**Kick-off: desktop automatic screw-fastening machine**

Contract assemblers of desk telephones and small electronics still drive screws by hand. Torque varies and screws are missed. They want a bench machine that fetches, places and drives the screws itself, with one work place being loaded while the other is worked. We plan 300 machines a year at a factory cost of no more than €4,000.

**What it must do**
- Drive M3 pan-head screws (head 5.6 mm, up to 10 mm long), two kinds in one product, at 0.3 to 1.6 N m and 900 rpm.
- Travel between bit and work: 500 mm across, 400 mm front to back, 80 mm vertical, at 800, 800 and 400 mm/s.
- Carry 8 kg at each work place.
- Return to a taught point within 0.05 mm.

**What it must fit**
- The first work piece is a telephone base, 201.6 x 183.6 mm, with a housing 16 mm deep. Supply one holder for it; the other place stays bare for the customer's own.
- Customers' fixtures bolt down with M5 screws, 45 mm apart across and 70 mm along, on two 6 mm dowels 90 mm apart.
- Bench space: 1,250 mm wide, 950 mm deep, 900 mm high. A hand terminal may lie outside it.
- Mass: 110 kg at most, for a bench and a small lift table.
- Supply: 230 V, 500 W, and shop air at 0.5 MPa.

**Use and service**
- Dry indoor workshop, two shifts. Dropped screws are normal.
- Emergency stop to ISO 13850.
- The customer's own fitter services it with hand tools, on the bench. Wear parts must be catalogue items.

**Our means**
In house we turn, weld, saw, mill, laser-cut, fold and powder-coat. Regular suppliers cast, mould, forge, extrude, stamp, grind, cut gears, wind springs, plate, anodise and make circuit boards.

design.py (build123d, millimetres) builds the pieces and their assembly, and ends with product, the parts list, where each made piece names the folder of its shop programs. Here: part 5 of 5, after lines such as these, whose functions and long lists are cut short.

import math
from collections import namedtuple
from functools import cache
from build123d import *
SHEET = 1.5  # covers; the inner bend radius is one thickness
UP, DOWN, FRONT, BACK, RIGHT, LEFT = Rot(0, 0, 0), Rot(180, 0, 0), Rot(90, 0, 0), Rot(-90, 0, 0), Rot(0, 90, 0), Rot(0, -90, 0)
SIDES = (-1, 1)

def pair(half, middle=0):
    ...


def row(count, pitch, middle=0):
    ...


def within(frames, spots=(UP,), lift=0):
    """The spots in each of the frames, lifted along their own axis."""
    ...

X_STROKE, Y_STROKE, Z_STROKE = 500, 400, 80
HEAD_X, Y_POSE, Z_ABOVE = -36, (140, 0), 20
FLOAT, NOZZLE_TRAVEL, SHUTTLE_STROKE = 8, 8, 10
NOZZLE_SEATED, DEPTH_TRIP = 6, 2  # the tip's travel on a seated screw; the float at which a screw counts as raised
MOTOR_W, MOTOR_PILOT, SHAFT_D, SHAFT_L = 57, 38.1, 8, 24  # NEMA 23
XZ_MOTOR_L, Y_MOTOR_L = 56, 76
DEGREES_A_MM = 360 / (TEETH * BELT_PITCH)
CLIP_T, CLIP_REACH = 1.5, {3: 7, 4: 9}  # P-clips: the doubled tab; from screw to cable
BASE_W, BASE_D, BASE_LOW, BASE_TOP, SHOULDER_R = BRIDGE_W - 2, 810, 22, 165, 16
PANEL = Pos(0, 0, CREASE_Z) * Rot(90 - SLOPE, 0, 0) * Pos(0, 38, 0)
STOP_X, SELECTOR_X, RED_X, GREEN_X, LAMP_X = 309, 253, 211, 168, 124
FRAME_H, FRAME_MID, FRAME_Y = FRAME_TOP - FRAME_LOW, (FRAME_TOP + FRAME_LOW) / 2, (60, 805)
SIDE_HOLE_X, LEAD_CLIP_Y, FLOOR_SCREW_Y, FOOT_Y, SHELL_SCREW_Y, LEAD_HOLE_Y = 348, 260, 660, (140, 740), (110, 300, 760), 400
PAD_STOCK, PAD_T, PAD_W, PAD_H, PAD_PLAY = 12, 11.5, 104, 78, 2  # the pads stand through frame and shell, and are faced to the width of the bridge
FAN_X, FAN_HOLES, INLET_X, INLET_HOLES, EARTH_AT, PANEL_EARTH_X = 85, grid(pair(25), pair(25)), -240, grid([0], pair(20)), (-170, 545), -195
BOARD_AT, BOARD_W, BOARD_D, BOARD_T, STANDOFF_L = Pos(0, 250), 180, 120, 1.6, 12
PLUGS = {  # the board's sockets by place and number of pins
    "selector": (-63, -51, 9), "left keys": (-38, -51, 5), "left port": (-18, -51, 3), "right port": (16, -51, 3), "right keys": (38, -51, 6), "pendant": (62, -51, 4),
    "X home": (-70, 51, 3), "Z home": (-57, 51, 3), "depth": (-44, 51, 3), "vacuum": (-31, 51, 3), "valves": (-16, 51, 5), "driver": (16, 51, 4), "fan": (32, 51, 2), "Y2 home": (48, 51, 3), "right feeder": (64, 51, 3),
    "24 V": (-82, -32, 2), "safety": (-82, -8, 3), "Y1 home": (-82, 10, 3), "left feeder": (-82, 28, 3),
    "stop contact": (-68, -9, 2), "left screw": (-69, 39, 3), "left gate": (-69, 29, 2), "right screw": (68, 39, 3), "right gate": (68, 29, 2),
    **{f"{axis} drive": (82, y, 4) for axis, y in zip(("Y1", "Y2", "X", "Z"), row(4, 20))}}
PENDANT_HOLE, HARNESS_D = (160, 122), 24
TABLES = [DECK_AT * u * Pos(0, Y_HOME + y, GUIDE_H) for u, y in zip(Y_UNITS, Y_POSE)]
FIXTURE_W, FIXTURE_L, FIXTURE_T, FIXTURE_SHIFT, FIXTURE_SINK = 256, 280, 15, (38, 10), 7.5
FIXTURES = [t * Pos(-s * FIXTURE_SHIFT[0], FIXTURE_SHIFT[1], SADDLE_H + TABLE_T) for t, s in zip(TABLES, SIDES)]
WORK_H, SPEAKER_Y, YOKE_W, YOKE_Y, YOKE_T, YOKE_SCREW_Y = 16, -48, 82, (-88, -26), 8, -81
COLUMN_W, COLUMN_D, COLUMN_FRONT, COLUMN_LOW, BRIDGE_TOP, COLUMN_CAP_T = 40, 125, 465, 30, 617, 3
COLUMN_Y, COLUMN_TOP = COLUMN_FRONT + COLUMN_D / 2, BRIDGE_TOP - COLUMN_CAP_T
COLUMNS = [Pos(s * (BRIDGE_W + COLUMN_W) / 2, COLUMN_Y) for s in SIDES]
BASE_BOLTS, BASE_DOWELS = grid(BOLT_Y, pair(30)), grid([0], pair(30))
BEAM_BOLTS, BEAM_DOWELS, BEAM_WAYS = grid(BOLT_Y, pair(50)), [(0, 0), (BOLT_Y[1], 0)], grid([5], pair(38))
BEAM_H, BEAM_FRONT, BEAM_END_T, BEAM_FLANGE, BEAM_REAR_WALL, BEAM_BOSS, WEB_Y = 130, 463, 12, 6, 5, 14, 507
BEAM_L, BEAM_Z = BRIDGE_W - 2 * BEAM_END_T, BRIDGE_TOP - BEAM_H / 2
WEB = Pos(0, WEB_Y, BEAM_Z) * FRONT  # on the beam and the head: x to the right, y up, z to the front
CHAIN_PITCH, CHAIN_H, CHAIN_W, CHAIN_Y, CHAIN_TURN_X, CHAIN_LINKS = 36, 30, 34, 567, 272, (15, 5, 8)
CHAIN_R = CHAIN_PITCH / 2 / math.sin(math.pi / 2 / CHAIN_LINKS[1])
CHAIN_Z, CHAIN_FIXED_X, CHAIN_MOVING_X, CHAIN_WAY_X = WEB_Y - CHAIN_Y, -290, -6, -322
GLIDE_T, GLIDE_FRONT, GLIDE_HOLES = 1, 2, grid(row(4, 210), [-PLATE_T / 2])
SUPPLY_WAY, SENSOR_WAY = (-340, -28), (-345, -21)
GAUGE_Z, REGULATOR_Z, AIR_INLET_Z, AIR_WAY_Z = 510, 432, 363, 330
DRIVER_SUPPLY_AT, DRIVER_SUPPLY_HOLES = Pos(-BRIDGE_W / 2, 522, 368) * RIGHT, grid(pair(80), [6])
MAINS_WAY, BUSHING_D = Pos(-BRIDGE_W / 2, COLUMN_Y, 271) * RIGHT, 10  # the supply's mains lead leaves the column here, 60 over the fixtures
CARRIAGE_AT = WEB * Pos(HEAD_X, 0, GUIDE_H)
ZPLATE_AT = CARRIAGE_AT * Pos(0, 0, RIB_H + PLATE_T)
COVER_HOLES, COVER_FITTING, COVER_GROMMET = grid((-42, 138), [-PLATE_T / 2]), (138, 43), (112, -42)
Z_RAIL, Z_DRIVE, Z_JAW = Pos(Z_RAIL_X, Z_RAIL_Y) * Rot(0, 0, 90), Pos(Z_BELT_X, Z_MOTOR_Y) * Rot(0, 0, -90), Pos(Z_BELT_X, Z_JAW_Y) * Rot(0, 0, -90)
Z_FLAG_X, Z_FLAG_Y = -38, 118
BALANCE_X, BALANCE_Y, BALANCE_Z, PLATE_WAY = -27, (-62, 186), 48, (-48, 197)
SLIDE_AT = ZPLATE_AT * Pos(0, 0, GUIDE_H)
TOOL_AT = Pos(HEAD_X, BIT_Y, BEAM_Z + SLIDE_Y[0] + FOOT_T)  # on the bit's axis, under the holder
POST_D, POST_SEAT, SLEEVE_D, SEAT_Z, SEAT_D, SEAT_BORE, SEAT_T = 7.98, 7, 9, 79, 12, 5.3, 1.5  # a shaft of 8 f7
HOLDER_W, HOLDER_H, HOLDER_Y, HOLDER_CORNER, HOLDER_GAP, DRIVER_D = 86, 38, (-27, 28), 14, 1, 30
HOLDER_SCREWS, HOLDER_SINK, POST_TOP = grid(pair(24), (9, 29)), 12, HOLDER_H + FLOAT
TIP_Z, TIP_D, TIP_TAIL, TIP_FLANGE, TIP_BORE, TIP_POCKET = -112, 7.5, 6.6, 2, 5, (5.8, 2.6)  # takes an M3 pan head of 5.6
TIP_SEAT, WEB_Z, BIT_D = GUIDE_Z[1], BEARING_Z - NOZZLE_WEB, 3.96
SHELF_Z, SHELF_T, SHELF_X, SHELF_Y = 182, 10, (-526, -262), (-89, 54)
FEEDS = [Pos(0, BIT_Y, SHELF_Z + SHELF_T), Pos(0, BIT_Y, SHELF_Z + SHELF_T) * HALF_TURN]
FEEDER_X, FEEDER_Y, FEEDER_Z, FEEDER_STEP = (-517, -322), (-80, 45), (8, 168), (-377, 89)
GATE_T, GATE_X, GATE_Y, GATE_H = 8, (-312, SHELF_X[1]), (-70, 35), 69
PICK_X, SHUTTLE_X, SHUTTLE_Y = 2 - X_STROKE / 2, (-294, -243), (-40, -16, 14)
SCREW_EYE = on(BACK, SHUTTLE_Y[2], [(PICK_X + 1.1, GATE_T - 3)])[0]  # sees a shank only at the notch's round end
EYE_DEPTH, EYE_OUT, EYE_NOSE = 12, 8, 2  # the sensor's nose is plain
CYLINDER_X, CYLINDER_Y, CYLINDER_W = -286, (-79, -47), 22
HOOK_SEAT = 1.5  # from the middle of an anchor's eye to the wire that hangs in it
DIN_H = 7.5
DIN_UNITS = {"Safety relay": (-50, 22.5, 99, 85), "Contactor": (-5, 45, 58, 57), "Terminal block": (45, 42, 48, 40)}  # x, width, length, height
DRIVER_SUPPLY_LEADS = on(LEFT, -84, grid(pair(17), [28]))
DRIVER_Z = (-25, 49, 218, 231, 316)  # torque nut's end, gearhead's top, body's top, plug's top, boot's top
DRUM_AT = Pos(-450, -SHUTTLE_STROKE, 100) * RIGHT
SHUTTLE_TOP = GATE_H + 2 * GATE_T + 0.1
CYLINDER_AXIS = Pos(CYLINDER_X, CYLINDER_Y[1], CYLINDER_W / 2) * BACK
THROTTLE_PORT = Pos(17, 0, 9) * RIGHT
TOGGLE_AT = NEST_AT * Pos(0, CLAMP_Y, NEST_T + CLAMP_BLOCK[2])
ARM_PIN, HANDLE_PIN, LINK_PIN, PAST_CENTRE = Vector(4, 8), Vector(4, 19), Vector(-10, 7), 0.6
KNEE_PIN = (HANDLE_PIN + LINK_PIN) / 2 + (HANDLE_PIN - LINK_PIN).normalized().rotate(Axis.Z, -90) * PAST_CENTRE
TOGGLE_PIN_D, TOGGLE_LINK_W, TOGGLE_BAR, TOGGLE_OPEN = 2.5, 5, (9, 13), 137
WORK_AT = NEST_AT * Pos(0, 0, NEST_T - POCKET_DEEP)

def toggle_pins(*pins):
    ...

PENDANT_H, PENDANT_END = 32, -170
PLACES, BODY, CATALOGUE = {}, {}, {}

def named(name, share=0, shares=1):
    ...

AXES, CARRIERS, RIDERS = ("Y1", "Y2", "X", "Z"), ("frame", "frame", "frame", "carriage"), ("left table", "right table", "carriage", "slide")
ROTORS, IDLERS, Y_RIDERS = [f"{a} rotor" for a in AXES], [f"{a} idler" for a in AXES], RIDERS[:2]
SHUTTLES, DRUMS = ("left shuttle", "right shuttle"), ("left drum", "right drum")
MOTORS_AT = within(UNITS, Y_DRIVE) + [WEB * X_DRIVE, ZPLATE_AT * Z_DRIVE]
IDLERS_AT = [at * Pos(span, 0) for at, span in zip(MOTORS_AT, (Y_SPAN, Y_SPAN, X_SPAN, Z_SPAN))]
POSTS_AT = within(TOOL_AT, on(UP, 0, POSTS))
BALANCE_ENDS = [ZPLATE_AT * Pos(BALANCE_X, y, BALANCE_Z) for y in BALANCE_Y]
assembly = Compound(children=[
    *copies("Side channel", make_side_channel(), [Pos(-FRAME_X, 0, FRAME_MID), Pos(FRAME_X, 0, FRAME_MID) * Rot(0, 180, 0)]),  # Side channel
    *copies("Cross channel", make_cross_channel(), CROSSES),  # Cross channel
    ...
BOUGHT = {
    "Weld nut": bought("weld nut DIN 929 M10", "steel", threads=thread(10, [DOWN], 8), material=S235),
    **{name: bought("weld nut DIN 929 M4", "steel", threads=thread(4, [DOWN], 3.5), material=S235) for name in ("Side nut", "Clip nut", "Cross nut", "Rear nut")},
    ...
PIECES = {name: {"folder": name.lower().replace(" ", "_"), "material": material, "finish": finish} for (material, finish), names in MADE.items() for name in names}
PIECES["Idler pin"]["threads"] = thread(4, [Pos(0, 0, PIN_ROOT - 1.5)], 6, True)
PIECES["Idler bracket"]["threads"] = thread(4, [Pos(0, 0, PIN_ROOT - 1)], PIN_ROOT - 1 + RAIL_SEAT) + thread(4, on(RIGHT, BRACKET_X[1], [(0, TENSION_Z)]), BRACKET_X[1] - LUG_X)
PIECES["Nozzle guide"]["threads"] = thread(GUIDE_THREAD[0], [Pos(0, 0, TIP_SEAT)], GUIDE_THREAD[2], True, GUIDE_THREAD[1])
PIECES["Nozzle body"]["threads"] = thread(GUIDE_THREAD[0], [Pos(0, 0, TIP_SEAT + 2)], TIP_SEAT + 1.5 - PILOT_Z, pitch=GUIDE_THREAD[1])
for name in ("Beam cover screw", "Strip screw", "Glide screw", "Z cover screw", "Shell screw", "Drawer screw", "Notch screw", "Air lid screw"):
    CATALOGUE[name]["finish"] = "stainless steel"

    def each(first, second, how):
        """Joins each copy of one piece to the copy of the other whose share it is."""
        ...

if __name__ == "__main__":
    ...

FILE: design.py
    # Screws on the tables, the head, the pulleys, the idlers and the gates go in with medium threadlocker
    JOINS = [
        # MAG welds of the frame, TIG welds of the covers
        *[[cross, side, "weld"] for cross in named("Cross channel") + named("Front bar") for side in named("Side channel")],
        *each("Column pad", "Side channel", "weld"), *[j for name in ("Tray guide", "Weld nut", "Side nut", "Clip nut") for j in each(name, "Side channel", "weld")],
        *each("Cross nut", "Cross channel", "weld"), *[[copy, "Cross channel-2", "weld"] for copy in named("Rear nut")],
        *[[copy, member, "weld"] for k, member in enumerate(named("Front bar") + named("Cross channel")) for copy in named("Deck nut", k, 3)],
        *each("Console", "Bulkhead", "weld"), *each("Cheek", "Console", "weld"), *each("Recess", "Console", "weld"), *each("Z cover top", "Z cover", "weld"),
        *each("Tray nut", "Tray", "press"), *each("Bulkhead nut", "Bulkhead", "press"), *each("Standoff", "Tray", "press"), *each("Air box nut", "Air box", "press"), *each("Hanger nut", "Chain hanger", "press"),
        *[[copy, sheet, "press"] for copy, sheet in zip(named("Earth stud"), ("Tray-1", "Rear panel-1", "Cross channel-1", "Shell-1"))],
        *each("Post", "Foot", "press"), *each("Pad dowel", "Column pad", "press"), *each("Beam dowel", "Beam end", "press"), *each("Rib dowel", "X carriage", "press"), *each("Saddle dowel", "Saddle", "press"), *each("Table dowel", "Table", "press"),
        *[[pin, f"{side} fixture-1", "press"] for k, side in enumerate(("Left", "Right")) for pin in named("Fixture pin", k, 2)],
        *each("Nest bush", "Nest", "press"), *each("Idler outer ring", "Idler", "press"), *each("Bush", "Holder", "press"), *each("Nozzle body", "Nozzle arm", "press"), *each("Bit outer ring", "Nozzle body", "press"),
        *each("Nozzle arm dowel", "Nozzle arm", "press"), *[[copy, "Left column-1" if k < len(BASE_BOLTS) else "Right column-1", "snap"] for k, copy in enumerate(named("Hole plug"))],
        *each("Shell rest", "Shell spacer", "glue"), *each("Yoke pad", "Yoke", "glue"),
        *each("Driver gearhead", "Holder", "clamp"), *each("Selector", "Console", "snap"), *each("Vacuum switch", "Air box", "snap"),
        *[[f"{name}-1", "DIN rail-1", "snap"] for name in DIN_UNITS],
        *each("Nest", "Left fixture", "rests"), *each("Work shell", "Nest", "rests"),
    ]

    # ------------------------------------------------------------ joints and drives
    def point(place):
        return tuple(place.position)

    def way(place, sign=1):
        return tuple(round(sign * c, 6) + 0 for c in Plane(place).z_dir)

    def joint(name, kind, on_body, moves, place, **more):
        return {"name": name, "type": kind, "on": on_body, "moves": moves, "at": point(place), "axis": way(place), **more}

    JOINTS = [
        *[joint(a, "slide", "frame", body, at * BACK, range=[-y, Y_STROKE - y]) for a, body, at, y in zip(AXES, RIDERS, TABLES, Y_POSE)],
        joint("X", "slide", "frame", "carriage", CARRIAGE_AT * RIGHT, range=pair(X_STROKE / 2, -HEAD_X)),
        joint("Z", "slide", "carriage", "slide", SLIDE_AT * Z_RAIL * RIGHT, range=[Z_ABOVE - Z_STROKE, Z_ABOVE]),
        *[joint(name, "hinge", carrier, name, at) for name, carrier, at in zip(ROTORS + IDLERS, CARRIERS * 2, MOTORS_AT + IDLERS_AT)],
        joint("float", "slide", "slide", "holder", TOOL_AT, range=[0, FLOAT]),
        joint("spindle", "hinge", "holder", "spindle", TOOL_AT * DOWN),
        joint("nozzle", "slide", "holder", "tip", TOOL_AT * Pos(0, 0, TIP_SEAT), range=[0, NOZZLE_TRAVEL]),
        *[joint(name, "slide", "frame", name, at * CYLINDER_AXIS, range=[-SHUTTLE_STROKE, 0]) for name, at in zip(SHUTTLES, FEEDS)],
        *[joint(name, "hinge", "frame", name, at * DRUM_AT) for name, at in zip(DRUMS, FEEDS)],
        joint("clamp", "hinge", "left table", "clamp", TOGGLE_AT * toggle_pins(ARM_PIN)[0]),
        joint("clamp link", "hinge", "left table", "clamp link", TOGGLE_AT * toggle_pins(LINK_PIN)[0]),
        joint("clamp handle", "hinge", "clamp", "clamp handle", TOGGLE_AT * toggle_pins(HANDLE_PIN)[0], range=[-TOGGLE_OPEN, 0], holds_by="hand"),
    ]
    BELTS, MOTORS = named("Y belt") + ["X belt-1", "Z belt-1"], named("Y motor") + named("XZ motor")
    # Each strand is set to its axis's rated force (Y 110, X 75, Z 90 N), which is over half its peak: none goes slack at that force, wherever the jaw stands.
    # The pull acts 18 from the motor's flange; 220 N there put 300 N on its front bearing, a 608, which lasts 30000 h at 800 rpm.
    COUPLES = [c for k, (a, sign) in enumerate(zip(AXES, (1, 1, -1, 1))) for c in (
        {"follows": f"{a} rotor", "drive": a, "ratio": sign * DEGREES_A_MM, "between": [f"Pulley-{k + 1}", f"Belt jaw-{k + 1}"], "belt": BELTS[k]},
        {"follows": f"{a} idler", "drive": f"{a} rotor", "between": [f"Idler-{k + 1}", f"Pulley-{k + 1}"], "belt": BELTS[k]})]
    # peak: holding torque over the pulley's pitch radius of 9.55; rated: what is left of it at speed
    DRIVES = [
        *[{"joint": a, "by": [motor, motor.replace("motor", "rotor")], "rated": rated, "peak": peak, "speed": speed} for a, motor, rated, peak, speed in zip(AXES, MOTORS, (110, 110, 75, 90), (198, 198, 131, 131), (800, 800, 800, 400))],
        {"joint": "spindle", "by": ["Driver gearhead-1", "Driver spindle-1"], "rated": 0.35, "peak": 1.6, "speed": 5400},  # running at 900 rpm; at the clutch's highest setting
        *[{"joint": name, "by": [f"Cylinder-{k + 1}", f"Cylinder rod-{k + 1}"], "rated": 34, "peak": 45, "speed": 100} for k, name in enumerate(SHUTTLES)],
        *[{"joint": name, "by": [f"Feeder case-{k + 1}", f"Feeder drum-{k + 1}"], "rated": 0.4, "peak": 0.8, "speed": 90} for k, name in enumerate(DRUMS)],
    ]

    # ------------------------------------------------------------ order of assembly
    def fit(*names, of=(0, 1), side=1, travel=60, toward=None):
        """One piece after the other, each copy along its own axis (side -1: from below), or from the given direction; of: which share of the copies."""
        steps = []
        for name in names:
            ways = {}
            for copy in named(name, *of):
                ways.setdefault(toward or way(PLACES[name][copy], side), []).append(copy)
            steps += [{"put": put, "from": direction, "travel": travel} for direction, put in ways.items()]
        return steps

    def unit(names, direction, travel=80):
        return [{"put": [n if n[-1].isdigit() else f"{n}-1" for n in names], "from": direction, "travel": travel}]

    def group(name, steps, direction, travel):
        return [{"group": name, "steps": steps}, {"put": [f"@{name}"], "from": direction, "travel": travel}]

    TOP, UNDER, AHEAD, REAR, FROM_LEFT, FROM_RIGHT = (0, 0, 1), (0, 0, -1), (0, -1, 0), (0, 1, 0), (-1, 0, 0), (1, 0, 0)

    def belt_drive(k):
        out, mine = way(MOTORS_AT[k]), (k, 4)
        motor = unit([MOTORS[k], MOTORS[k].replace("motor", "rotor")], out) + fit("Pulley", "Pulley screw", of=mine, travel=40)
        wheel = fit("Idler", of=mine) + [s for n in (2 * k + 1, 2 * k + 2) for s in unit([f"Idler outer ring-{n}", f"Idler inner ring-{n}"], out, 30)]
        return [*group(f"{AXES[k]} motor", motor, way(MOTORS_AT[k], -1), 130), *fit("Motor screw", "Idler bracket", "Idler bracket screw", "Tension block", "Tension block screw", of=mine),
                *fit("Tension screw", of=mine, travel=28), *group(f"{AXES[k]} idler", wheel, out, 50), *fit("Idler pin", of=mine), {"put": [BELTS[k]], "in_place": "wound"},
                *fit("Belt jaw", of=mine), *fit("Belt cap", of=mine, toward=out), *fit("Belt cap screw", of=mine, travel=14)]

    def sensor(k):
        return fit("Fork sensor", "Sensor screw", of=(k, 5), travel=30)

    def flag(k):
        return fit("Flag", "Flag screw", of=(k, 5), travel=30)

    def earth(k):
        return fit("Earth stud", of=(k, 4), side=-1, travel=20) + fit("Earth washer", "Earth lug", "Earth nut", of=(k, 4), travel=20)

    def side_channel(k):
        return fit("Side channel", "Column pad", of=(k, 2)) + fit("Tray guide", of=(k, 2), toward=TOP, travel=20) + fit("Weld nut", "Side nut", "Clip nut", of=(k, 2), travel=20)

    def inside_frame(copy):
        """Fitted to the coated frame: from below, and across into the channel."""
        inward = 70 if PLACES[copy.rsplit("-", 1)[0]][copy].position.X < 0 else -70
        return {"put": [copy], "path": [(0, 0, -25), (inward, 0, 0), (0, 0, -130)]}

    def cross_channel(k):
        extra = fit("Rear nut", travel=20) if k else fit("Earth stud", of=(2, 4), side=-1, travel=20)
        return group(f"cross {k + 1}", fit("Cross channel", "Cross nut", of=(k, 2), travel=20) + fit("Deck nut", of=(k + 1, 3), travel=20) + extra, FROM_RIGHT, 60)

    def table(k):
        mine, side = (k, 2), ("Left", "Right")[k]
        return [*group(f"saddle {k + 1}", fit("Saddle", "Saddle dowel", of=mine) + flag(k), TOP, 60), *fit("Saddle screw", of=mine), *fit("Jaw screw", of=(k, 4)),
                *[s for n in (2 * k, 2 * k + 1) for s in group(f"end block {n + 1}", fit("Y end block", of=(n, 4)) + fit("Buffer", of=(n, 7)), TOP, 60)],
                *fit("End block screw", "Y strip", "Strip screw", "Table", "Table screw", "Table dowel", of=mine), *fit(f"{side} fixture"), *fit("Fixture screw", "Fixture pin", "Notch screw", of=mine)]

    def feeder(k):
        mine, n = (k, 2), k + 1
        wall = [*fit("Gate wall", "Gate rail", "Gate rail screw", of=mine), *fit("Gate block", of=mine, toward=REAR), *fit("Shuttle arm", "Gate block screw", of=mine)]
        gate = [*fit("Shelf", of=mine), *unit([f"Cylinder-{n}", f"Cylinder rod-{n}", f"Cylinder switch-{n}"], TOP), *fit("Cylinder screw", "Throttle", of=mine), *group(f"gate wall {n}", wall, TOP, 90),
                *fit("Rod screw", "Gate end", "Gate foot screw", "Gate top", "Gate top screw", "Fence", "Fence screw", "Shuttle", "Shuttle screw", "Screw sensor", "Screw sensor nut", "Corner stop", "Corner screw", of=mine, travel=90)]
        loaded = [*gate, *fit("Shelf arm", of=mine, side=-1), *fit("Shelf washer", "Shelf screw", of=mine), *unit([f"Feeder {part}-{n}" for part in ("case", "hood", "lid", "rail", "drum")], TOP, 100), *fit("Feeder screw", of=mine)]
        return [*group(f"shelf {n}", loaded, AHEAD, 60), *fit("Shelf arm screw", of=mine, travel=30)]

    ORDER = [
        *side_channel(0), *cross_channel(0), *cross_channel(1), *group("right side", side_channel(1), FROM_RIGHT, 60), *group("front bar", fit("Front bar") + fit("Deck nut", of=(0, 3), travel=20), TOP, 60),
        *[inside_frame(copy) for copy in named("Lead clip") + named("Lead clip screw")], {"put": ["Harness grommet-1"], "path": [(60, 0, 0), (0, 0, -130)]},
        *[{"put": [f"Earth {part}-3"], "path": [(0, 50, 0), (0, 0, -130)]} for part in ("washer", "lug", "nut")],
        *fit("Rear floor", side=-1), *fit("Floor screw", "Machine foot"),
        *group("deck", [*fit("Deck", "Y rail", "Y rail screw"), *[s for k in range(4) for s in fit("Y block", of=(k, 4), toward=REAR, travel=620)], *belt_drive(0), *belt_drive(1), *sensor(0), *sensor(1)], TOP, 120),
        *fit("Deck screw", "Shell spacer"), *fit("Shell rest", side=-1),
        *fit("Pad dowel"), *fit("Left column", toward=FROM_LEFT), *fit("Column bolt", of=(0, 2), travel=80),
        *group("beam", [*fit("Beam"), *belt_drive(2), *fit("X rail", "X rail screw"), *[s for k in (0, 1) for s in fit("XZ block", of=(k, 3), toward=FROM_RIGHT, travel=520)],
                        *group("carriage", fit("X carriage", "Rib dowel") + flag(2), AHEAD, 60), *fit("Block screw", of=(0, 3)), *fit("Block screw", of=(1, 3)), *fit("Jaw screw", of=(2, 4)),
                        *group("left beam end", fit("Beam end", "Beam dowel", "Buffer spacer", of=(0, 2)) + fit("Buffer", of=(4, 7)) + sensor(2), FROM_LEFT, 40),
                        *group("right beam end", fit("Beam end", "Beam dowel", "Buffer spacer", of=(1, 2)) + fit("Buffer", of=(5, 7)), FROM_RIGHT, 40),
                        *fit("Beam end screw", "Beam cover", "Beam cover screw", "Motor cover", "Motor cover screw"), *fit("Glide plate", side=-1), *fit("Glide screw")], FROM_RIGHT, 40),
        *fit("Beam bolt", of=(0, 2), travel=80), *fit("Right column", toward=FROM_RIGHT), *fit("Column bolt", "Beam bolt", of=(1, 2), travel=80), *fit("Column cap", "Column cap screw", "Hole plug", "Mains bushing"),
        {"group": "shell", "steps": fit("Shell") + earth(3)}, {"put": ["@shell"], "path": [(0, 0, FRAME_MID + PAD_H / 2 + PAD_PLAY - BASE_LOW), (0, -BASE_D, 0)]}, *fit("Shell screw", "Shell grommet"),
        *group("rear panel", fit("Rear panel") + earth(1) + fit("Fan", "Fan screw", "Mains inlet", "Inlet screw", "Inlet nut", travel=70), REAR, 80), *fit("Rear screw"),
        *table(0), *table(1),
        *group("Z unit", [*fit("Z plate"), *belt_drive(3), *fit("Z rail", "Z rail screw"), *[s for k in (4, 5) for s in fit("XZ block", of=(k, 6), toward=TOP, travel=220)], *sensor(3),
                          *group("Z top stop", fit("Z top stop") + fit("Buffer", of=(13, 14)), AHEAD, 50), *fit("Z stop screw", of=(1, 2)), *fit("Upper anchor", "Z guard", "Z guard screw"), *fit("Head clip", "Head clip screw", of=(0, 2)),
                          *group("hanger", fit("Chain hanger", "Hanger nut"), REAR, 80), *fit("Hanger screw")], AHEAD, 170),
        *fit("Z plate screw"), *group("Z stop", fit("Z stop") + fit("Buffer", of=(12, 14)), AHEAD, 50), *fit("Z stop screw", of=(0, 2)),
        *group("slide", [*fit("Z slide", "Z dog", "Z dog screw"), *flag(3), *sensor(4), *fit("Lower anchor"), *fit("Head clip", "Head clip screw", of=(1, 2)), *group("foot", fit("Foot", "Post", "Post screw with thread lock"), AHEAD, 60), *fit("Foot screw")], AHEAD, 70), *fit("Block screw", of=(2, 3)), *fit("Jaw screw", of=(3, 4)),
        *fit("Balance spring", toward=FROM_LEFT),
        *fit("Cable chain", toward=REAR), *fit("Chain screw", travel=40),
        *group("Z cover", [*fit("Z cover"), *fit("Z cover top", toward=TOP), *fit("Cover grommet", travel=30), *fit("Bulkhead fitting", "Fitting nut", of=(1, 2), travel=30)], TOP, 320), *fit("Z cover screw"),
        {"group": "holder", "steps": [*fit("Holder"), *fit("Bush", of=(0, 2)), *fit("Bush", of=(1, 2), side=-1), *flag(4),
                          *group("nozzle", [*fit("Nozzle arm", "Nozzle arm dowel", "Nozzle body"), *unit(["Bit outer ring", "Bit inner ring"], TOP)], UNDER, 40), *fit("Nozzle arm screw"),
                          *unit([f"Driver {part}" for part in ("body", "gearhead", "torque ring", "lever", "switch", "plug", "boot", "spindle")], TOP, 160), *fit("Holder cap", toward=AHEAD), *fit("Holder screw"),
                          *group("tip", fit("Nozzle guide", "Nozzle tip", "Nozzle spring"), UNDER, 60)]},
        {"put": ["@holder"], "path": [(0, 0, POST_TOP + 2), (0, -90, 0)]},
        *fit("Float spring", "Spring seat", "Post screw", "Tube fitting"),
        *fit("Driver supply", "Driver supply screw"),
        *group("air box", [*fit("Air box"), *fit("Air box nut", travel=20), *unit(["Gauge", "Gauge dial"], AHEAD), *fit("Gauge nut", travel=40), *fit("Regulator", side=-1, travel=45), *fit("Regulator nut", "Vacuum switch", "Tube grommet"), *fit("Bulkhead fitting", "Fitting nut", of=(0, 2), travel=30)], FROM_LEFT, 40),
        *fit("Air box screw", "Ejector", "Valve block", "Air unit screw", travel=100), *fit("Air box lid", toward=FROM_LEFT, travel=100), *fit("Air lid screw"),
        *feeder(0), *feeder(1),
        *group("nest", [*fit("Nest", "Nest bush", "Clamp block", "Clamp block screw"), *unit(["Work shell", "Work board", "Work speaker"], TOP),
                        *group("toggle", [*unit([f"Toggle {part}" for part in ("base", "arm", "link", "handle", "grip")], TOP), *fit("Yoke", "Yoke pad", side=-1), *fit("Yoke screw")], TOP, 40), *fit("Toggle screw")], TOP, 20),
        *group("drawer", [*group("console", [*fit("Console"), *fit("Cheek", of=(0, 2), toward=FROM_LEFT), *fit("Cheek", of=(1, 2)), *fit("Recess", side=-1),
                                             *group("bulkhead", fit("Bulkhead", "Bulkhead nut", travel=20), REAR, 60), *fit("Port", side=-1), *fit("Port screw", "Button guard", "Selector", "Lamp"), *fit("Lamp nut", travel=22),
                                             *[s for n in (1, 2) for s in unit([f"Stop button-{n}", f"Stop head-{n}"], way(PANEL))], *fit("Stop nut", travel=42),
                                             *[s for n, cap in enumerate(("Red cap-1", "Red cap-2", "Green cap-1", "Green cap-2", "Red cap-3")) for s in unit([f"Button-{n + 1}", cap], way(PANEL))], *fit("Button nut", travel=28)], AHEAD, 60),
                          *group("tray", [*fit("Tray", "Tray nut"), *fit("Standoff", side=-1), *earth(0)], REAR, 60), *fit("Tray screw"),
                          *fit("Gland", "Gland nut", "Motor supply", "Motor supply screw", "Logic supply", "Logic supply screw", "Stepper drive", "DIN rail", "Electrics screw", *DIN_UNITS, "Controller board", "Board screw")], AHEAD, 560),
        *fit("Drawer screw"),
        *unit(["Pendant case", "Pendant screen", "Pendant keypad", "Pendant plug"], TOP),
    ]

    # ------------------------------------------------------------ cables and air tubes
    def cable(d, *route, finish="black rubber", radius=None):
        """route: its corners, and the name of the body that carries those that follow. It is bent at 4 d, or as wide as the corners allow."""
        body, corners = "frame", []
        for item in route:
            if isinstance(item, str):
                body = item
            else:
                corners.append((body, item.position if isinstance(item, Location) else Vector(item)))
        legs = [b - a for (_, a), (_, b) in zip(corners, corners[1:])]
        room = [leg.length / (1 if k in (0, len(legs) - 1) else 2) - 0.5 for k, leg in enumerate(legs)]
        through = [(*corners[0], legs[0])]
        for k, (body, corner) in enumerate(corners[1:-1]):
            before, after = legs[k].normalized(), legs[k + 1].normalized()
            reach = min((radius or 4 * d) * math.tan(math.radians(before.get_angle(after)) / 2), room[k], room[k + 1])
            through += [(body, corner - before * reach, before), (body, corner + after * reach, after)] if reach > 0.5 else [(body, corner, after)]
        return {"d": d, "finish": finish, "through": [[body, tuple(at), tuple(leg.normalized())] for body, at, leg in [*through, (*corners[-1], legs[-1])]]}

    def place_of(copy):
        return PLACES[copy.rsplit("-", 1)[0]][copy]

    def spot(copy, *at):
        return (place_of(copy) * Pos(*at)).position

    def rise(at, z):
        """A terminal that is wired from above, and the corner over it."""
        return [at, Vector(at.X, at.Y, z)]

    def plug(name, z):
        return rise(spot("Controller board-1", *PLUGS[name][:2], BOARD_T), z)

    def din(name, x, side, z):
        _, _, length, height = DIN_UNITS[name]
        return rise(spot(f"{name}-1", x, side * (length / 2 - 6), DIN_H + height - 14), z)

    def motor_supply(x, z):
        return rise(spot("Motor supply-1", x, -100, 18), z)

    def logic_supply(x, z):
        return rise(spot("Logic supply-1", x, -57, 18), z)

    def drive(k, x, z):
        return rise(spot(f"Stepper drive-{k + 1}", x, -43, 26), z)

    def motor_socket(k, lead):
        return [spot(MOTORS[k], -MOTOR_W / 2 - 6 - out, 0, 7 - Y_MOTOR_L) for out in (lead, 0)]

    def angled_plug(k, side):
        return [spot(MOTORS[k], -MOTOR_W / 2 - 3.5, side * y, 7 - XZ_MOTOR_L) for y in (34, 8)]

    def control(copy, depth, window_x, z, dx=0):
        """From the back of a control through the windows of bulkhead and cross channel."""
        return [spot(copy, dx, 0, -depth), spot(copy, dx, 0, -depth - 14), (window_x + dx, 90, z)]

    def key_wire(copy, depth, window_x, z, side, name, pin, colour):
        """From one terminal of a button or lamp to its pin of the socket; pin 1 is the buttons' common."""
        dx = row(PLUGS[name][2], 2.5)[pin - 1]
        return cable(1.5, *control(copy, depth, window_x, z, 3 * side), (window_x + 3 * side, 112, z), (PLUGS[name][0] + dx, 150, z), *[at + (dx, 0, 0) for at in plug(name, z)[::-1]], finish=colour)

    WIRE_X, COLUMN_X, BEAM_WAY_Y, BEAM_WAY_Z = -330, COLUMNS[0].position.X, COLUMN_Y + BEAM_WAYS[1][0], BEAM_Z + BEAM_WAYS[1][1]
    CHAIN_LOW = BRIDGE_TOP + GLIDE_T + CHAIN_H / 2
    CHAIN_HIGH, CHAIN_END_X = CHAIN_LOW + 2 * CHAIN_R, HEAD_X + CHAIN_MOVING_X - 8

    def up_column(dy, dz, to_z):
        """A lane from the base through the left pad into the column's middle chamber, and up it."""
        return [(WIRE_X + dy, LEAD_HOLE_Y + 40, FRAME_MID + dz), (WIRE_X + dy, COLUMN_Y + dy, FRAME_MID + dz), (COLUMN_X - dz, COLUMN_Y + dy, FRAME_MID + dz), (COLUMN_X - dz, COLUMN_Y + dy, to_z + dz)]

    def into_beam(dy, dz):
        return [*up_column(dy, dz, BEAM_WAY_Z)[:3], (COLUMN_X - dz, BEAM_WAY_Y + dy, BEAM_WAY_Z + dz), (-338 - dy, BEAM_WAY_Y + dy, BEAM_WAY_Z + dz)]

    def into_air_box(dy, dz, x):
        return [*up_column(dy, -dz, AIR_WAY_Z)[:3], (COLUMN_X + dz, COLUMN_Y + dy, AIR_WAY_Z + dz), (x, COLUMN_Y + dy, AIR_WAY_Z + dz)]

    def out_of_beam(dx, dy):
        return [(CHAIN_WAY_X + dx, CHAIN_Y - 2 + dy, z) for z in (BEAM_WAY_Z, CHAIN_LOW - dx)]

    def along_chain(dy, dz, turn):
        """A lane of the cable chain, and from its moving end round into the Z cover."""
        y, end, links = CHAIN_Y + dy, CHAIN_END_X - turn, CHAIN_LINKS[1]
        bend = [Vector(CHAIN_TURN_X, y, CHAIN_LOW + CHAIN_R) + Vector(0, 0, dz - CHAIN_R).rotate(Axis.Y, -180 * k / links) for k in range(links + 1)]
        return [(CHAIN_FIXED_X + 20, y, CHAIN_LOW + dz), *bend, "carriage", (end, y, CHAIN_HIGH - dz), (end, 525, CHAIN_HIGH - dz)]

    def through_shell(side, dy, dz):
        return [(side * x, LEAD_HOLE_Y + dy, FRAME_MID + dz) for x in (BASE_W / 2 + 34, BASE_W / 2 - 6, -WIRE_X - 25)]

    def through_clip(k, *ys):
        """The straight run of a lead through its P-clip."""
        return [spot(f"Lead clip-{k}", CLIP_REACH[4], 0, 3.5) + (0, y, 0) for y in ys]

    def through_plate(dx, dz):
        return [ZPLATE_AT * Pos(PLATE_WAY[0] + dx, PLATE_WAY[1] + dz, z) for z in (-28, 20)]

    def slack(side, lane, x):
        """A lead's lane through the drawer's loop: forward in the side channel, where the loom is tied, back over the tray, and across its rear to x. The drawer pulls out 500 with all leads plugged in."""
        layer, z = 7 * (lane // 8), 72 + 6.2 * (lane % 8)
        out, back, front, rear = side * (352 - layer), side * (300 + layer), 200 + layer, 572 + layer
        return [Vector(at) for at in ((out, 345, z), (out, front, z), (back, front, z), (back, rear, z), (x, rear, z))]

    def to_board(side, lane, name):
        *route, rear = slack(side, lane, side * (135 - 7 * (lane // 8)))
        return [*route, rear, (rear.X, 345, rear.Z), *plug(name, rear.Z)[::-1]]

    def to_drive(side, lane, k):
        *route, rear = slack(side, lane, 150 + 7 * k)
        return [*route, rear, (rear.X, drive(k, 0, 0)[0].Y + 24, rear.Z), *drive(k, 34, rear.Z)[::-1]]

    def to_din(side, lane, name, x):
        *route, rear = slack(side, lane, din(name, x, 1, 0)[0].X)
        return [*route, rear, *din(name, x, 1, rear.Z)[::-1]]

    def from_rear(side, x, z):
        """Through the cross channel's outer window into the side channel."""
        return [(side * x, 640, z), (side * x, 596, z), (side * 340, 570, z), (side * 340, 470, z)]

    def hang(k, n):
        """A gate's hose or lead from the shell's grommet to its shelf; left and right differ in how they hang."""
        dy, dz = ((-2.2, 4.5), (2.2, 4.5), (3.5, 0), (3.5, -3))[n]
        left, right = [(-440 + 9 * n, 285, 30 + 14 * n), (-395 + 4 * n, 255, 178 - 8 * n)], [(382, 428 + 4 * n, 154), (360, 438 + 4 * n, 173), (335, 462 + 4 * n, 176)]
        return [*through_shell(SIDES[k], dy, dz)[1::-1], *(right if k else left)]

    def gate_hose(k, n):
        """From the valve block to one throttle of a gate's cylinder; the right gate's hoses cross behind the drawer."""
        dy, dz, x, z = 6.5 - 4.2 * n, 4.2 * k - 2, -425 - 8 * (2 * k + n), 419.5 + 11 * k
        across = [(-334, 562, 121), (-315, 590 + 4.5 * n, 121), (335, 590 + 4.5 * n, 121), (335, LEAD_HOLE_Y + 4.4 * n - 2.2, FRAME_MID + 4.5)]
        port = [place_of(f"Throttle-{2 * k + n + 1}") * THROTTLE_PORT * Pos(0, 0, out) for out in (20 + 12 * n, -9)]
        return cable(4, (x, 547, z), (x, COLUMN_Y + dy, z), *into_air_box(dy, dz, x)[:0:-1], *(across if k else [(WIRE_X + dy, LEAD_HOLE_Y + 4.4 * n - 2.2, FRAME_MID + 4.5)]),
                     *hang(k, n), *port, finish="black plastic", radius=90)

    def gate_lead(k, n, name, *route):
        """From the board to a gate's sensor; route: its corners on the shelf."""
        inside, *outside = hang(k, n)
        on_shelf = [at if isinstance(at, str) else spot(f"Feeder case-{k + 1}", *at) for at in route]
        return cable(2.5, *to_board(SIDES[k], n - 2, name)[::-1], (SIDES[k] * 345, inside[1], inside[2]), inside, *outside, *on_shelf, radius=40)

    # Rails and their loads
    # 230 V 2.2 A: inlet with switch, fuse and filter -> terminal block -> logic supply, and through two poles of the contactor -> motor supply and driver supply
    # Earth: inlet -> stud of the rear panel -> stud of the frame -> studs of tray and shell, all on masked faces; each wire has a ring terminal of its own, and one is drawn on each stud
    # The bridge is earthed through the bare pads and the columns' masked seats.
    # 48 V 7.3 A, motor supply -> four stepper drives of 4.2 A -> Y1 and Y2 motors (3 A), X and Z motors (2.8 A); step and direction come from the board's drive sockets
    # 30 V 2 A, driver supply -> screwdriver (1.6 A) through the chain; start, reverse and torque reached on the board's driver socket
    # 24 V 4.5 A, logic supply -> safety relay, and board (fuse T2.5A) -> sensors (PTC 0.35 A); fan, two lamps and pendant (PTC 0.5 A)
    # 24 V switched: board -> the contactor's third pole -> board -> each feeder, and the four valves (PTC 0.75 A each)
    # Inputs: four home forks, depth fork, vacuum switch, five buttons, selector; at each gate the screw sensor, which starts the stroke, and the reed switch, which lets the nozzle down
    # Stop: both mushrooms, two channels in series -> safety relay -> contactor's coil. It cuts motors, screwdriver, feeders and valves; the dump valve drops and vents both gates, and the balance spring lifts Z.
    # Reset: only the guarded button, in series with the contactor's mirror contact, sets the safety relay again; the board reads the relay on its safety socket.
    # Air 0.5 MPa: inlet -> filter regulator and gauge -> dump valve -> gate valves -> throttles (100 mm/s) -> two cylinders; and ejector valve -> ejector -> vacuum switch and nozzle
    GREY, BLUE, RED, EARTH, CLEAR_TUBE = "grey plastic", "blue plastic", "red plastic", "#9ac02a plastic", "clear"
    INLET_BACK = [spot("Mains inlet-1", x, 0, -55) for x in (-10, 12)]
    BOOT, COVER_TUBE = spot("Driver boot-1", 0, 0, DRIVER_Z[4]), [spot("Bulkhead fitting-2", *at) for at in ((0, 7, -10), (0, 0, 10), (0, 0, 44))]
    SUPPLY_LEADS = [s.position for s in within(DRIVER_SUPPLY_AT, DRIVER_SUPPLY_LEADS)]
    SUPPLY_HOLE = (WEB * Pos(SUPPLY_WAY[0], -BEAM_H / 2, SUPPLY_WAY[1])).position
    FEEDER_LEADS = [[spot(f"Feeder case-{n}", FEEDER_X[0] - out, -30, 30) for out in (0, 28)] for n in (1, 2)]
    X_SENSOR_LEAD = spot("Fork sensor-3", 0, 0, 2) + (0, 6, -6.5)
    EYE_X, _, EYE_Z = SCREW_EYE.position + (0, 0, SHUTTLE_TOP - GATE_T)
    CABLES = [
        # mains
        cable(6, INLET_BACK[0], INLET_BACK[0] - (0, 40, 0), *from_rear(-1, 292, 96), *to_din(-1, 15, "Terminal block", -15)),
        cable(3, INLET_BACK[1], INLET_BACK[1] - (0, 24, 0), spot("Earth lug-2", 0, -24, 79), spot("Earth lug-2", 0, -24, 3), spot("Earth lug-2", 0, -4, 0.8), finish=EARTH),
        cable(3, spot("Earth lug-3", 0, 4, 0.8), spot("Earth lug-3", 0, 22, 3), spot("Earth lug-3", 0, 30, 20), (-190, 700, 50), spot("Earth lug-2", 0, 24, 40), spot("Earth lug-2", 0, 24, 3), spot("Earth lug-2", 0, 4, 0.8), finish=EARTH),
        cable(3, spot("Earth lug-3", -4, 0, 0.8), spot("Earth lug-3", -22, 0, 4), (-250, 645, 60), *from_rear(-1, 286, 60), *slack(-1, 8, EARTH_AT[0])[:4], (EARTH_AT[0], 585, 60), spot("Earth lug-1", 0, 26, 4), spot("Earth lug-1", 0, 4, 0.8), finish=EARTH),
        cable(3, spot("Earth lug-3", 0, -4, 0.8), spot("Earth lug-3", 0, -22, 4), (-200, 640, 110), spot("Earth lug-4", 0, -70, 60), spot("Earth lug-4", 0, -35, 5), spot("Earth lug-4", 0, -4, 0.8), finish=EARTH),
        cable(6, *din("Terminal block", -15, -1, 106), (-20, 405, 106), (-140, 400, 90), (-150, 173, 80), *logic_supply(30, 80)[::-1]),

        cable(6, *din("Terminal block", 5, 1, 112), *din("Contactor", 8, 1, 112)[::-1]),
        cable(6, *din("Contactor", 8, -1, 112), (-47, 360, 112), *motor_supply(40, 112)[::-1]),
        cable(5, *to_din(-1, 14, "Contactor", -2)[::-1], *up_column(5, 2, MAINS_WAY.position.Z)[:3], *[MAINS_WAY * Pos(0, 0, out) for out in (-26, 15, 45)], (-272, 480, 315), (-293, 492, 400), (-293, 498, 482), *rise(SUPPLY_LEADS[0], 482)[::-1], radius=60),
        # 48 V, step and direction, motors
        *[cable(5, *motor_supply(10 - 14 * k, 70 + 6 * k), (-200, 335 - 6 * k, 70 + 6 * k), (140 + 7 * k, 335 - 6 * k, 70 + 6 * k), (140 + 7 * k, drive(k, 0, 0)[0].Y, 70 + 6 * k), *drive(k, 15, 70 + 6 * k)[::-1], finish=GREY) for k in range(4)],
        *[cable(4, *plug(f"{a} drive", 64), (170 - 5 * k, drive(k, 0, 0)[0].Y - 8, 64), *drive(k, -24, 64)[::-1], finish=GREY) for k, a in enumerate(AXES)],
        *[cable(5, *to_drive(s, lane, k)[::-1], *from_rear(s, 296, 84)[::-1], (s * 280, 745, 70), *motor_socket(k, 45)) for k, (s, lane) in enumerate(((-1, 13), (1, 3)))],
        cable(5, *to_drive(-1, 12, 2)[::-1], *into_beam(-5, -4)[:4], (-338, BEAM_WAY_Y - 5, BEAM_WAY_Z - 4), *angled_plug(2, 1)),
        cable(5, *to_drive(-1, 11, 3)[::-1], *into_beam(-5, 2), *out_of_beam(4, 2), *along_chain(9, -3, 36), *angled_plug(3, -1)),
        # 24 V and the stop circuit
        cable(4, *logic_supply(-10, 66), (-160, 218, 66), *plug("24 V", 66)[::-1], finish=GREY),
        cable(3, *logic_supply(-28, 122), (-283, 300, 122), (-106, 300, 122), *din("Safety relay", -6, -1, 122)[::-1], finish=GREY),
        cable(3, *din("Safety relay", 6, 1, 122), *din("Contactor", -12, 1, 122)[::-1], finish=GREY),
        cable(4, *din("Contactor", -4, -1, 100), (-59, 300, 100), *plug("stop contact", 100)[::-1], finish=GREY),
        cable(3, *control("Button-5", 28, SELECTOR_X, 108), (SELECTOR_X, 140, 116), (-73, 170, 116), *din("Contactor", -18, -1, 116)[::-1], finish="yellow plastic"),
        cable(3, *din("Contactor", -18, 1, 119), (-88, 540, 119), *din("Safety relay", -4, 1, 119)[::-1], finish="yellow plastic"),
        cable(3, *din("Safety relay", -2, -1, 118), (-102, 242, 118), *plug("safety", 118)[::-1], finish=GREY),
        *[cable(4, *control(f"Stop button-{k + 1}", 42, s * 288, 92, -s * 6), (s * 282, 150, 120), (-98 + 4 * k, 150 + 5 * k, 120), *din("Safety relay", 2 + 4 * k, -1, 120)[::-1], finish="yellow plastic") for k, s in enumerate(SIDES)],
        # console, pendant and fan
        cable(5, *control("Selector-1", 30, -SELECTOR_X, 82), (-SELECTOR_X, 112, 82), (PLUGS["selector"][0], 150, 82), *plug("selector", 82)[::-1], finish=GREY),
        *[key_wire(copy, depth, x, z + s, s, name, pin, colour) for copy, depth, x, z, name, pins in (
            ("Button-1", 28, -RED_X, 88, "left keys", (1, 3)), ("Button-3", 28, -196, 92, "left keys", (1, 2)), ("Lamp-1", 20, -LAMP_X, 96, "left keys", (5, 4)), ("Lamp-2", 20, LAMP_X, 96, "right keys", (6, 5)),
            ("Button-4", 28, 196, 92, "right keys", (1, 2)), ("Button-2", 28, RED_X, 88, "right keys", (1, 3)), ("Button-5", 28, SELECTOR_X, 84, "right keys", (1, 4))) for s, pin, colour in zip(SIDES, pins, (BLUE, RED))],
        *[cable(3, spot(f"Port-{k + 1}", 0, 0, -SHEET - 12), spot(f"Port-{k + 1}", 0, 0, -SHEET - 30), (x, 100, 74), (s * 17, 110, 74), *plug(name, 74)[::-1], finish=GREY) for k, (s, x, name) in enumerate(((-1, -196, "left port"), (1, 220, "right port")))],
        cable(5, spot("Pendant plug-1", 0, PENDANT_END - 62, 16), spot("Pendant plug-1", 0, PENDANT_END - 100, 16), (505, -20, 2.5), (420, 70, 2.5), (PENDANT_HOLE[0] + 60, PENDANT_HOLE[1], 2.5), (*PENDANT_HOLE, 2.5), (*PENDANT_HOLE, 70), *plug("pendant", 70)[::-1], radius=15),
        cable(3, spot("Fan-1", 28, -15, 25), spot("Fan-1", 28, -15, 50), (250, 740, 50), *from_rear(1, 290, 60), *to_board(1, 2, "fan")),
        # sensors
        *[cable(2.5, *[spot(f"Fork sensor-{k + 1}", 0, y, z) for y, z in ((13, 2), (out, 2), (out, -16))], (s * 290, 365, 124), (s * 335, 365, 116), *to_board(s, 6, f"{AXES[k]} home")) for k, (s, out) in enumerate(zip(SIDES, (50, 48)))],
        cable(2.5, *to_board(-1, 2, "X home")[::-1], *into_beam(0, -7)[:4], (-345, BEAM_WAY_Y, BEAM_WAY_Z - 7), (-345, BEAM_WAY_Y - 6, BEAM_Z + SENSOR_WAY[1]), (-345, X_SENSOR_LEAD.Y, BEAM_Z + SENSOR_WAY[1]), X_SENSOR_LEAD),
        cable(2.5, *to_board(-1, 3, "Z home")[::-1], *into_beam(0, 7), *out_of_beam(-4, 5), *along_chain(10, 4, 42), *through_plate(-4, 3), ZPLATE_AT * Pos(-52, Z_FLAG_Y + Z_ABOVE, 20), spot("Fork sensor-4", 0, 13, 2)),
        cable(2.5, *to_board(-1, 4, "depth")[::-1], *into_beam(-1, 3.5), *out_of_beam(-5, 1), *along_chain(6, 6, 39), *through_plate(-4, -3), ZPLATE_AT * Pos(-58, 160, 14),
                *[spot("Head clip-1", CLIP_REACH[3], y, z) for y, z in ((-40, 2.25), (85, 2.25), (85, 52))], "slide", spot("Head clip-2", 21, -30, 15),
                *[spot("Head clip-2", CLIP_REACH[3], y, 2.25) for y in (-30, 175)], spot("Fork sensor-5", 6, 26, 2), spot("Fork sensor-5", 4, 13, 2), radius=20),
        # feeders and screwdriver
        cable(5, *FEEDER_LEADS[0], (-548, 318, 70), (-500, 296, 14), (-430, 290, 3), (-400, 380, 40), through_shell(-1, -3, -2)[0], (-336, LEAD_HOLE_Y - 3, FRAME_MID - 2), *through_clip(1, 50, -30), *to_board(-1, 7, "left feeder")[1:], radius=120),
        cable(5, *FEEDER_LEADS[1], (545, 465, 205), (420, 462, 160), through_shell(1, -3, -2)[0], (336, LEAD_HOLE_Y - 3, FRAME_MID - 2), *through_clip(2, 50, -30), *to_board(1, 7, "right feeder")[1:], radius=40),
        *[gate_lead(k, 2, f"{side} screw", (-317, -104, 22), (-317, 40, 22), (-317, 40, EYE_Z), SHUTTLES[k], (EYE_X, 40, EYE_Z), (EYE_X, SHUTTLE_Y[2] + EYE_OUT, EYE_Z)) for k, side in enumerate(("left", "right"))],
        *[gate_lead(k, 3, f"{side} gate", *[(CYLINDER_X - CYLINDER_W / 2 - 1.5, y, CYLINDER_W / 2) for y in (-108, CYLINDER_Y[1] - 24)]) for k, side in enumerate(("left", "right"))],
        cable(3, *to_board(-1, 5, "driver")[::-1], *into_beam(-2, -1)[:4], (-350, BEAM_WAY_Y - 2, BEAM_WAY_Z - 1), SUPPLY_HOLE + (-5, -4, 30), SUPPLY_HOLE + (-3, -4, -12), *rise(SUPPLY_LEADS[0] + (-3, 2, 0), 468)[::-1]),
        cable(6, SUPPLY_LEADS[1], SUPPLY_HOLE + (0, 3, 0), SUPPLY_HOLE + (3, 5, 80), *out_of_beam(2, -4), *along_chain(-8, -3, 18), (-89, 508, 746), (-89, 515, 708), ZPLATE_AT * Pos(-22, *COVER_GROMMET), ZPLATE_AT * Pos(-96, *COVER_GROMMET),
                (-146, 440, 654), (-134, 396, 706), "holder", (-66, 366, 724), BOOT + (0, 0, 18), BOOT, radius=50),
        # valves, vacuum switch and air
        cable(4, *to_board(-1, 9, "valves")[::-1], *into_air_box(-2, -7, -470), (-484, 534, 440), spot("Valve block-1", 16.5, 0, 52) + (-20, 0, 0), spot("Valve block-1", 16.5, 0, 52), finish=GREY),
        cable(4, *to_board(-1, 10, "vacuum")[::-1], *into_air_box(-5, 6, -474), (-474, 522, 554), spot("Vacuum switch-1", 8, -6, -53), spot("Vacuum switch-1", 8, -6, -25), finish=GREY),
        cable(6, spot("Bulkhead fitting-1", 0, 7, -10), spot("Regulator-1", 0, -20, -10), finish=BLUE),
        cable(4, spot("Regulator-1", 0, 20, -42), spot("Regulator-1", 0, 40, -42), spot("Gauge-1", 0, -26, -62), spot("Gauge-1", 0, 0, -62), spot("Gauge-1", 0, 0, -34), finish=BLUE),
        cable(6, spot("Regulator-1", 0, 6, -52), spot("Valve block-1", 16.5, -12, 42.5), finish=BLUE),
        cable(6, spot("Valve block-1", -21.5, 0, 22), spot("Ejector-1", 19, 0, 22), finish=BLUE),
        cable(4, spot("Ejector-1", 9, -5, 34), spot("Ejector-1", 9, -5, 78), (-489, 530, 490), spot("Vacuum switch-1", -8, 6, -50), spot("Vacuum switch-1", -8, 6, -25), finish=CLEAR_TUBE),
        cable(6, spot("Ejector-1", -9, 5, 34), spot("Ejector-1", -9, 5, 72), (-484, 545, 400), (-484, 535, 560), *[spot("Tube grommet-1", 0, 0, z) for z in (-40, 34)], (-385, 604, 612), (-330, 570, 652), (-296, 566, 640), *along_chain(-1, 4, 28), *through_plate(2, 0),
                *rise(COVER_TUBE[0], 735)[::-1], finish=CLEAR_TUBE),
        cable(6, "carriage", *COVER_TUBE[1:], (-132, 358, 682), (-77, 342, 652), (-26, 334, 612), "holder", (24, 326, 522), (55, 312, 424), (50, 302, 340), spot("Tube fitting-1", 0, 0, 45), spot("Tube fitting-1", 0, 0, 6), finish=CLEAR_TUBE, radius=200),
        *[gate_hose(k, n) for k in (0, 1) for n in (0, 1)],
    ]

    PICK_Z = SHELF_Z + SHELF_T + SHUTTLE_TOP - point(TOOL_AT)[2] - TIP_Z
    WORK_Z, SHELL_Z = (point(WORK_AT)[2] + WORK_H + step - point(TOOL_AT)[2] - TIP_Z for step in (1.6, -1))  # on the board; in a sunk field of the work's shell

    product = {
        "name": "Desktop twin-table screw fastening robot",
        "yearly": 300,
        "pieces": {**PIECES, **CATALOGUE, **BOUGHT},
        "bodies": {body: [copy for copy in BODY if BODY[copy] == body] for body in dict.fromkeys(BODY.values())},
        "joins": JOINS,
        "joints": JOINTS,
        "loops": [{"between": ["clamp handle", "clamp link"], "at": point(TOGGLE_AT * toggle_pins(KNEE_PIN)[0]), "axis": (1, 0, 0)}],
        "couples": COUPLES,
        "drives": DRIVES,
        "stops": [{"joint": "float", "at": 0, "between": ["Holder-1", "Foot-1"]}, {"joint": "float", "at": FLOAT, "between": ["Bush-1", "Spring seat-1"]},
                  {"joint": "nozzle", "at": 0, "between": ["Nozzle tip-1", "Nozzle guide-1"]}, {"joint": "nozzle", "at": NOZZLE_TRAVEL, "between": ["Nozzle tip-1", "Nozzle body-1"]},
                  {"joint": "clamp handle", "at": 0, "between": ["Toggle link-1", "Toggle base-1"]}, {"joint": "clamp handle", "at": -TOGGLE_OPEN, "between": ["Toggle arm-1", "Toggle base-1"]}],
        "springs": [*[{"copy": f"Float spring-{k + 1}", "from": ["holder", point(at * Pos(0, 0, HOLDER_H))], "to": ["slide", point(at * Pos(0, 0, SEAT_Z))]} for k, at in enumerate(POSTS_AT)],
                    {"copy": "Nozzle spring-1", "from": ["tip", point(TOOL_AT * Pos(0, 0, TIP_SEAT + TIP_FLANGE))], "to": ["holder", point(TOOL_AT * Pos(0, 0, WEB_Z))]},
                    {"copy": "Balance spring-1", "from": ["slide", point(BALANCE_ENDS[0] * Pos(0, HOOK_SEAT))], "to": ["carriage", point(BALANCE_ENDS[1] * Pos(0, -HOOK_SEAT))]}],
        "slings": [["Cable chain-1", "frame", "carriage"]],  # a chain of hinged links that rolls as X moves, and never comes taut
        "tools": [{"on": "Nozzle body-1", "at": point(TOOL_AT * Pos(0, 0, TIP_Z)), "payload_kg": 0.01},  # the head carries only a screw
                  *[{"on": f"{side} fixture-1", "at": point(at * Pos(0, 0, FIXTURE_T)), "payload_kg": 8} for side, at in zip(("Left", "Right"), FIXTURES)]],
        "carries": [{"on": [f"{side} fixture-1"], "newtons": 80} for side in ("Left", "Right")],
        "cables": CABLES,
        "order": ORDER,
        "beside": ["Pendant case-1", "Pendant screen-1", "Pendant keypad-1", "Pendant plug-1"],
        "show": [
            {"move": {"Z": Z_ABOVE, "left shuttle": -SHUTTLE_STROKE}, "seconds": 0.3},
            {"move": {"X": PICK_X - HEAD_X, "left shuttle": 0, "left drum": 60, "Y1": 0, "Y2": 200}, "seconds": 0.8},
            {"move": {"Z": PICK_Z, "spindle": 180}, "seconds": 0.3},
            {"move": {"Z": Z_ABOVE}, "seconds": 0.3},
            {"move": {"X": -150, "Y1": -30}, "seconds": 0.5},
            {"move": {"Z": WORK_Z}, "seconds": 0.4},
            {"move": {"Z": WORK_Z - NOZZLE_SEATED - 1.5, "nozzle": NOZZLE_SEATED, "float": 1.5, "spindle": 1620}, "seconds": 0.6, "steady": True},
            {"move": {"Z": Z_ABOVE, "nozzle": 0, "float": 0, "right shuttle": -SHUTTLE_STROKE}, "seconds": 0.4},
            {"move": {"X": -PICK_X - HEAD_X, "right shuttle": 0, "right drum": 60, "Y1": 20, "Y2": 400}, "seconds": 1},
            {"move": {"Z": PICK_Z, "spindle": 1800}, "seconds": 0.3},
            {"move": {"Z": Z_ABOVE}, "seconds": 0.3},
            {"move": {"X": -20, "Y1": 70, "Y2": 0}, "seconds": 0.8},
            {"move": {"Z": SHELL_Z}, "seconds": 0.4},
            {"move": {"Z": SHELL_Z - NOZZLE_SEATED - 1.5, "nozzle": NOZZLE_SEATED, "float": 1.5, "spindle": 3240}, "seconds": 0.6, "steady": True},
            {"move": {"Z": 0, "nozzle": 0, "float": 0}, "seconds": 0.3},
            {"move": {"X": 0, "Y1": 0, "Y2": 0}, "seconds": 0.7},
        ],
        # The flow is the nozzle's suction, 0.6 bar below the room's air
        "spec": {"grams": 85000, "size": [None, None, 780], "volts": 230, "watts": 500,
                 "flows": [{"of": "air", "bar": 0.6, "in": point(TOOL_AT * Pos(0, 0, TIP_Z + 1)), "out": point(place_of("Tube fitting-1") * Pos(0, 0, 3))}]},
    }
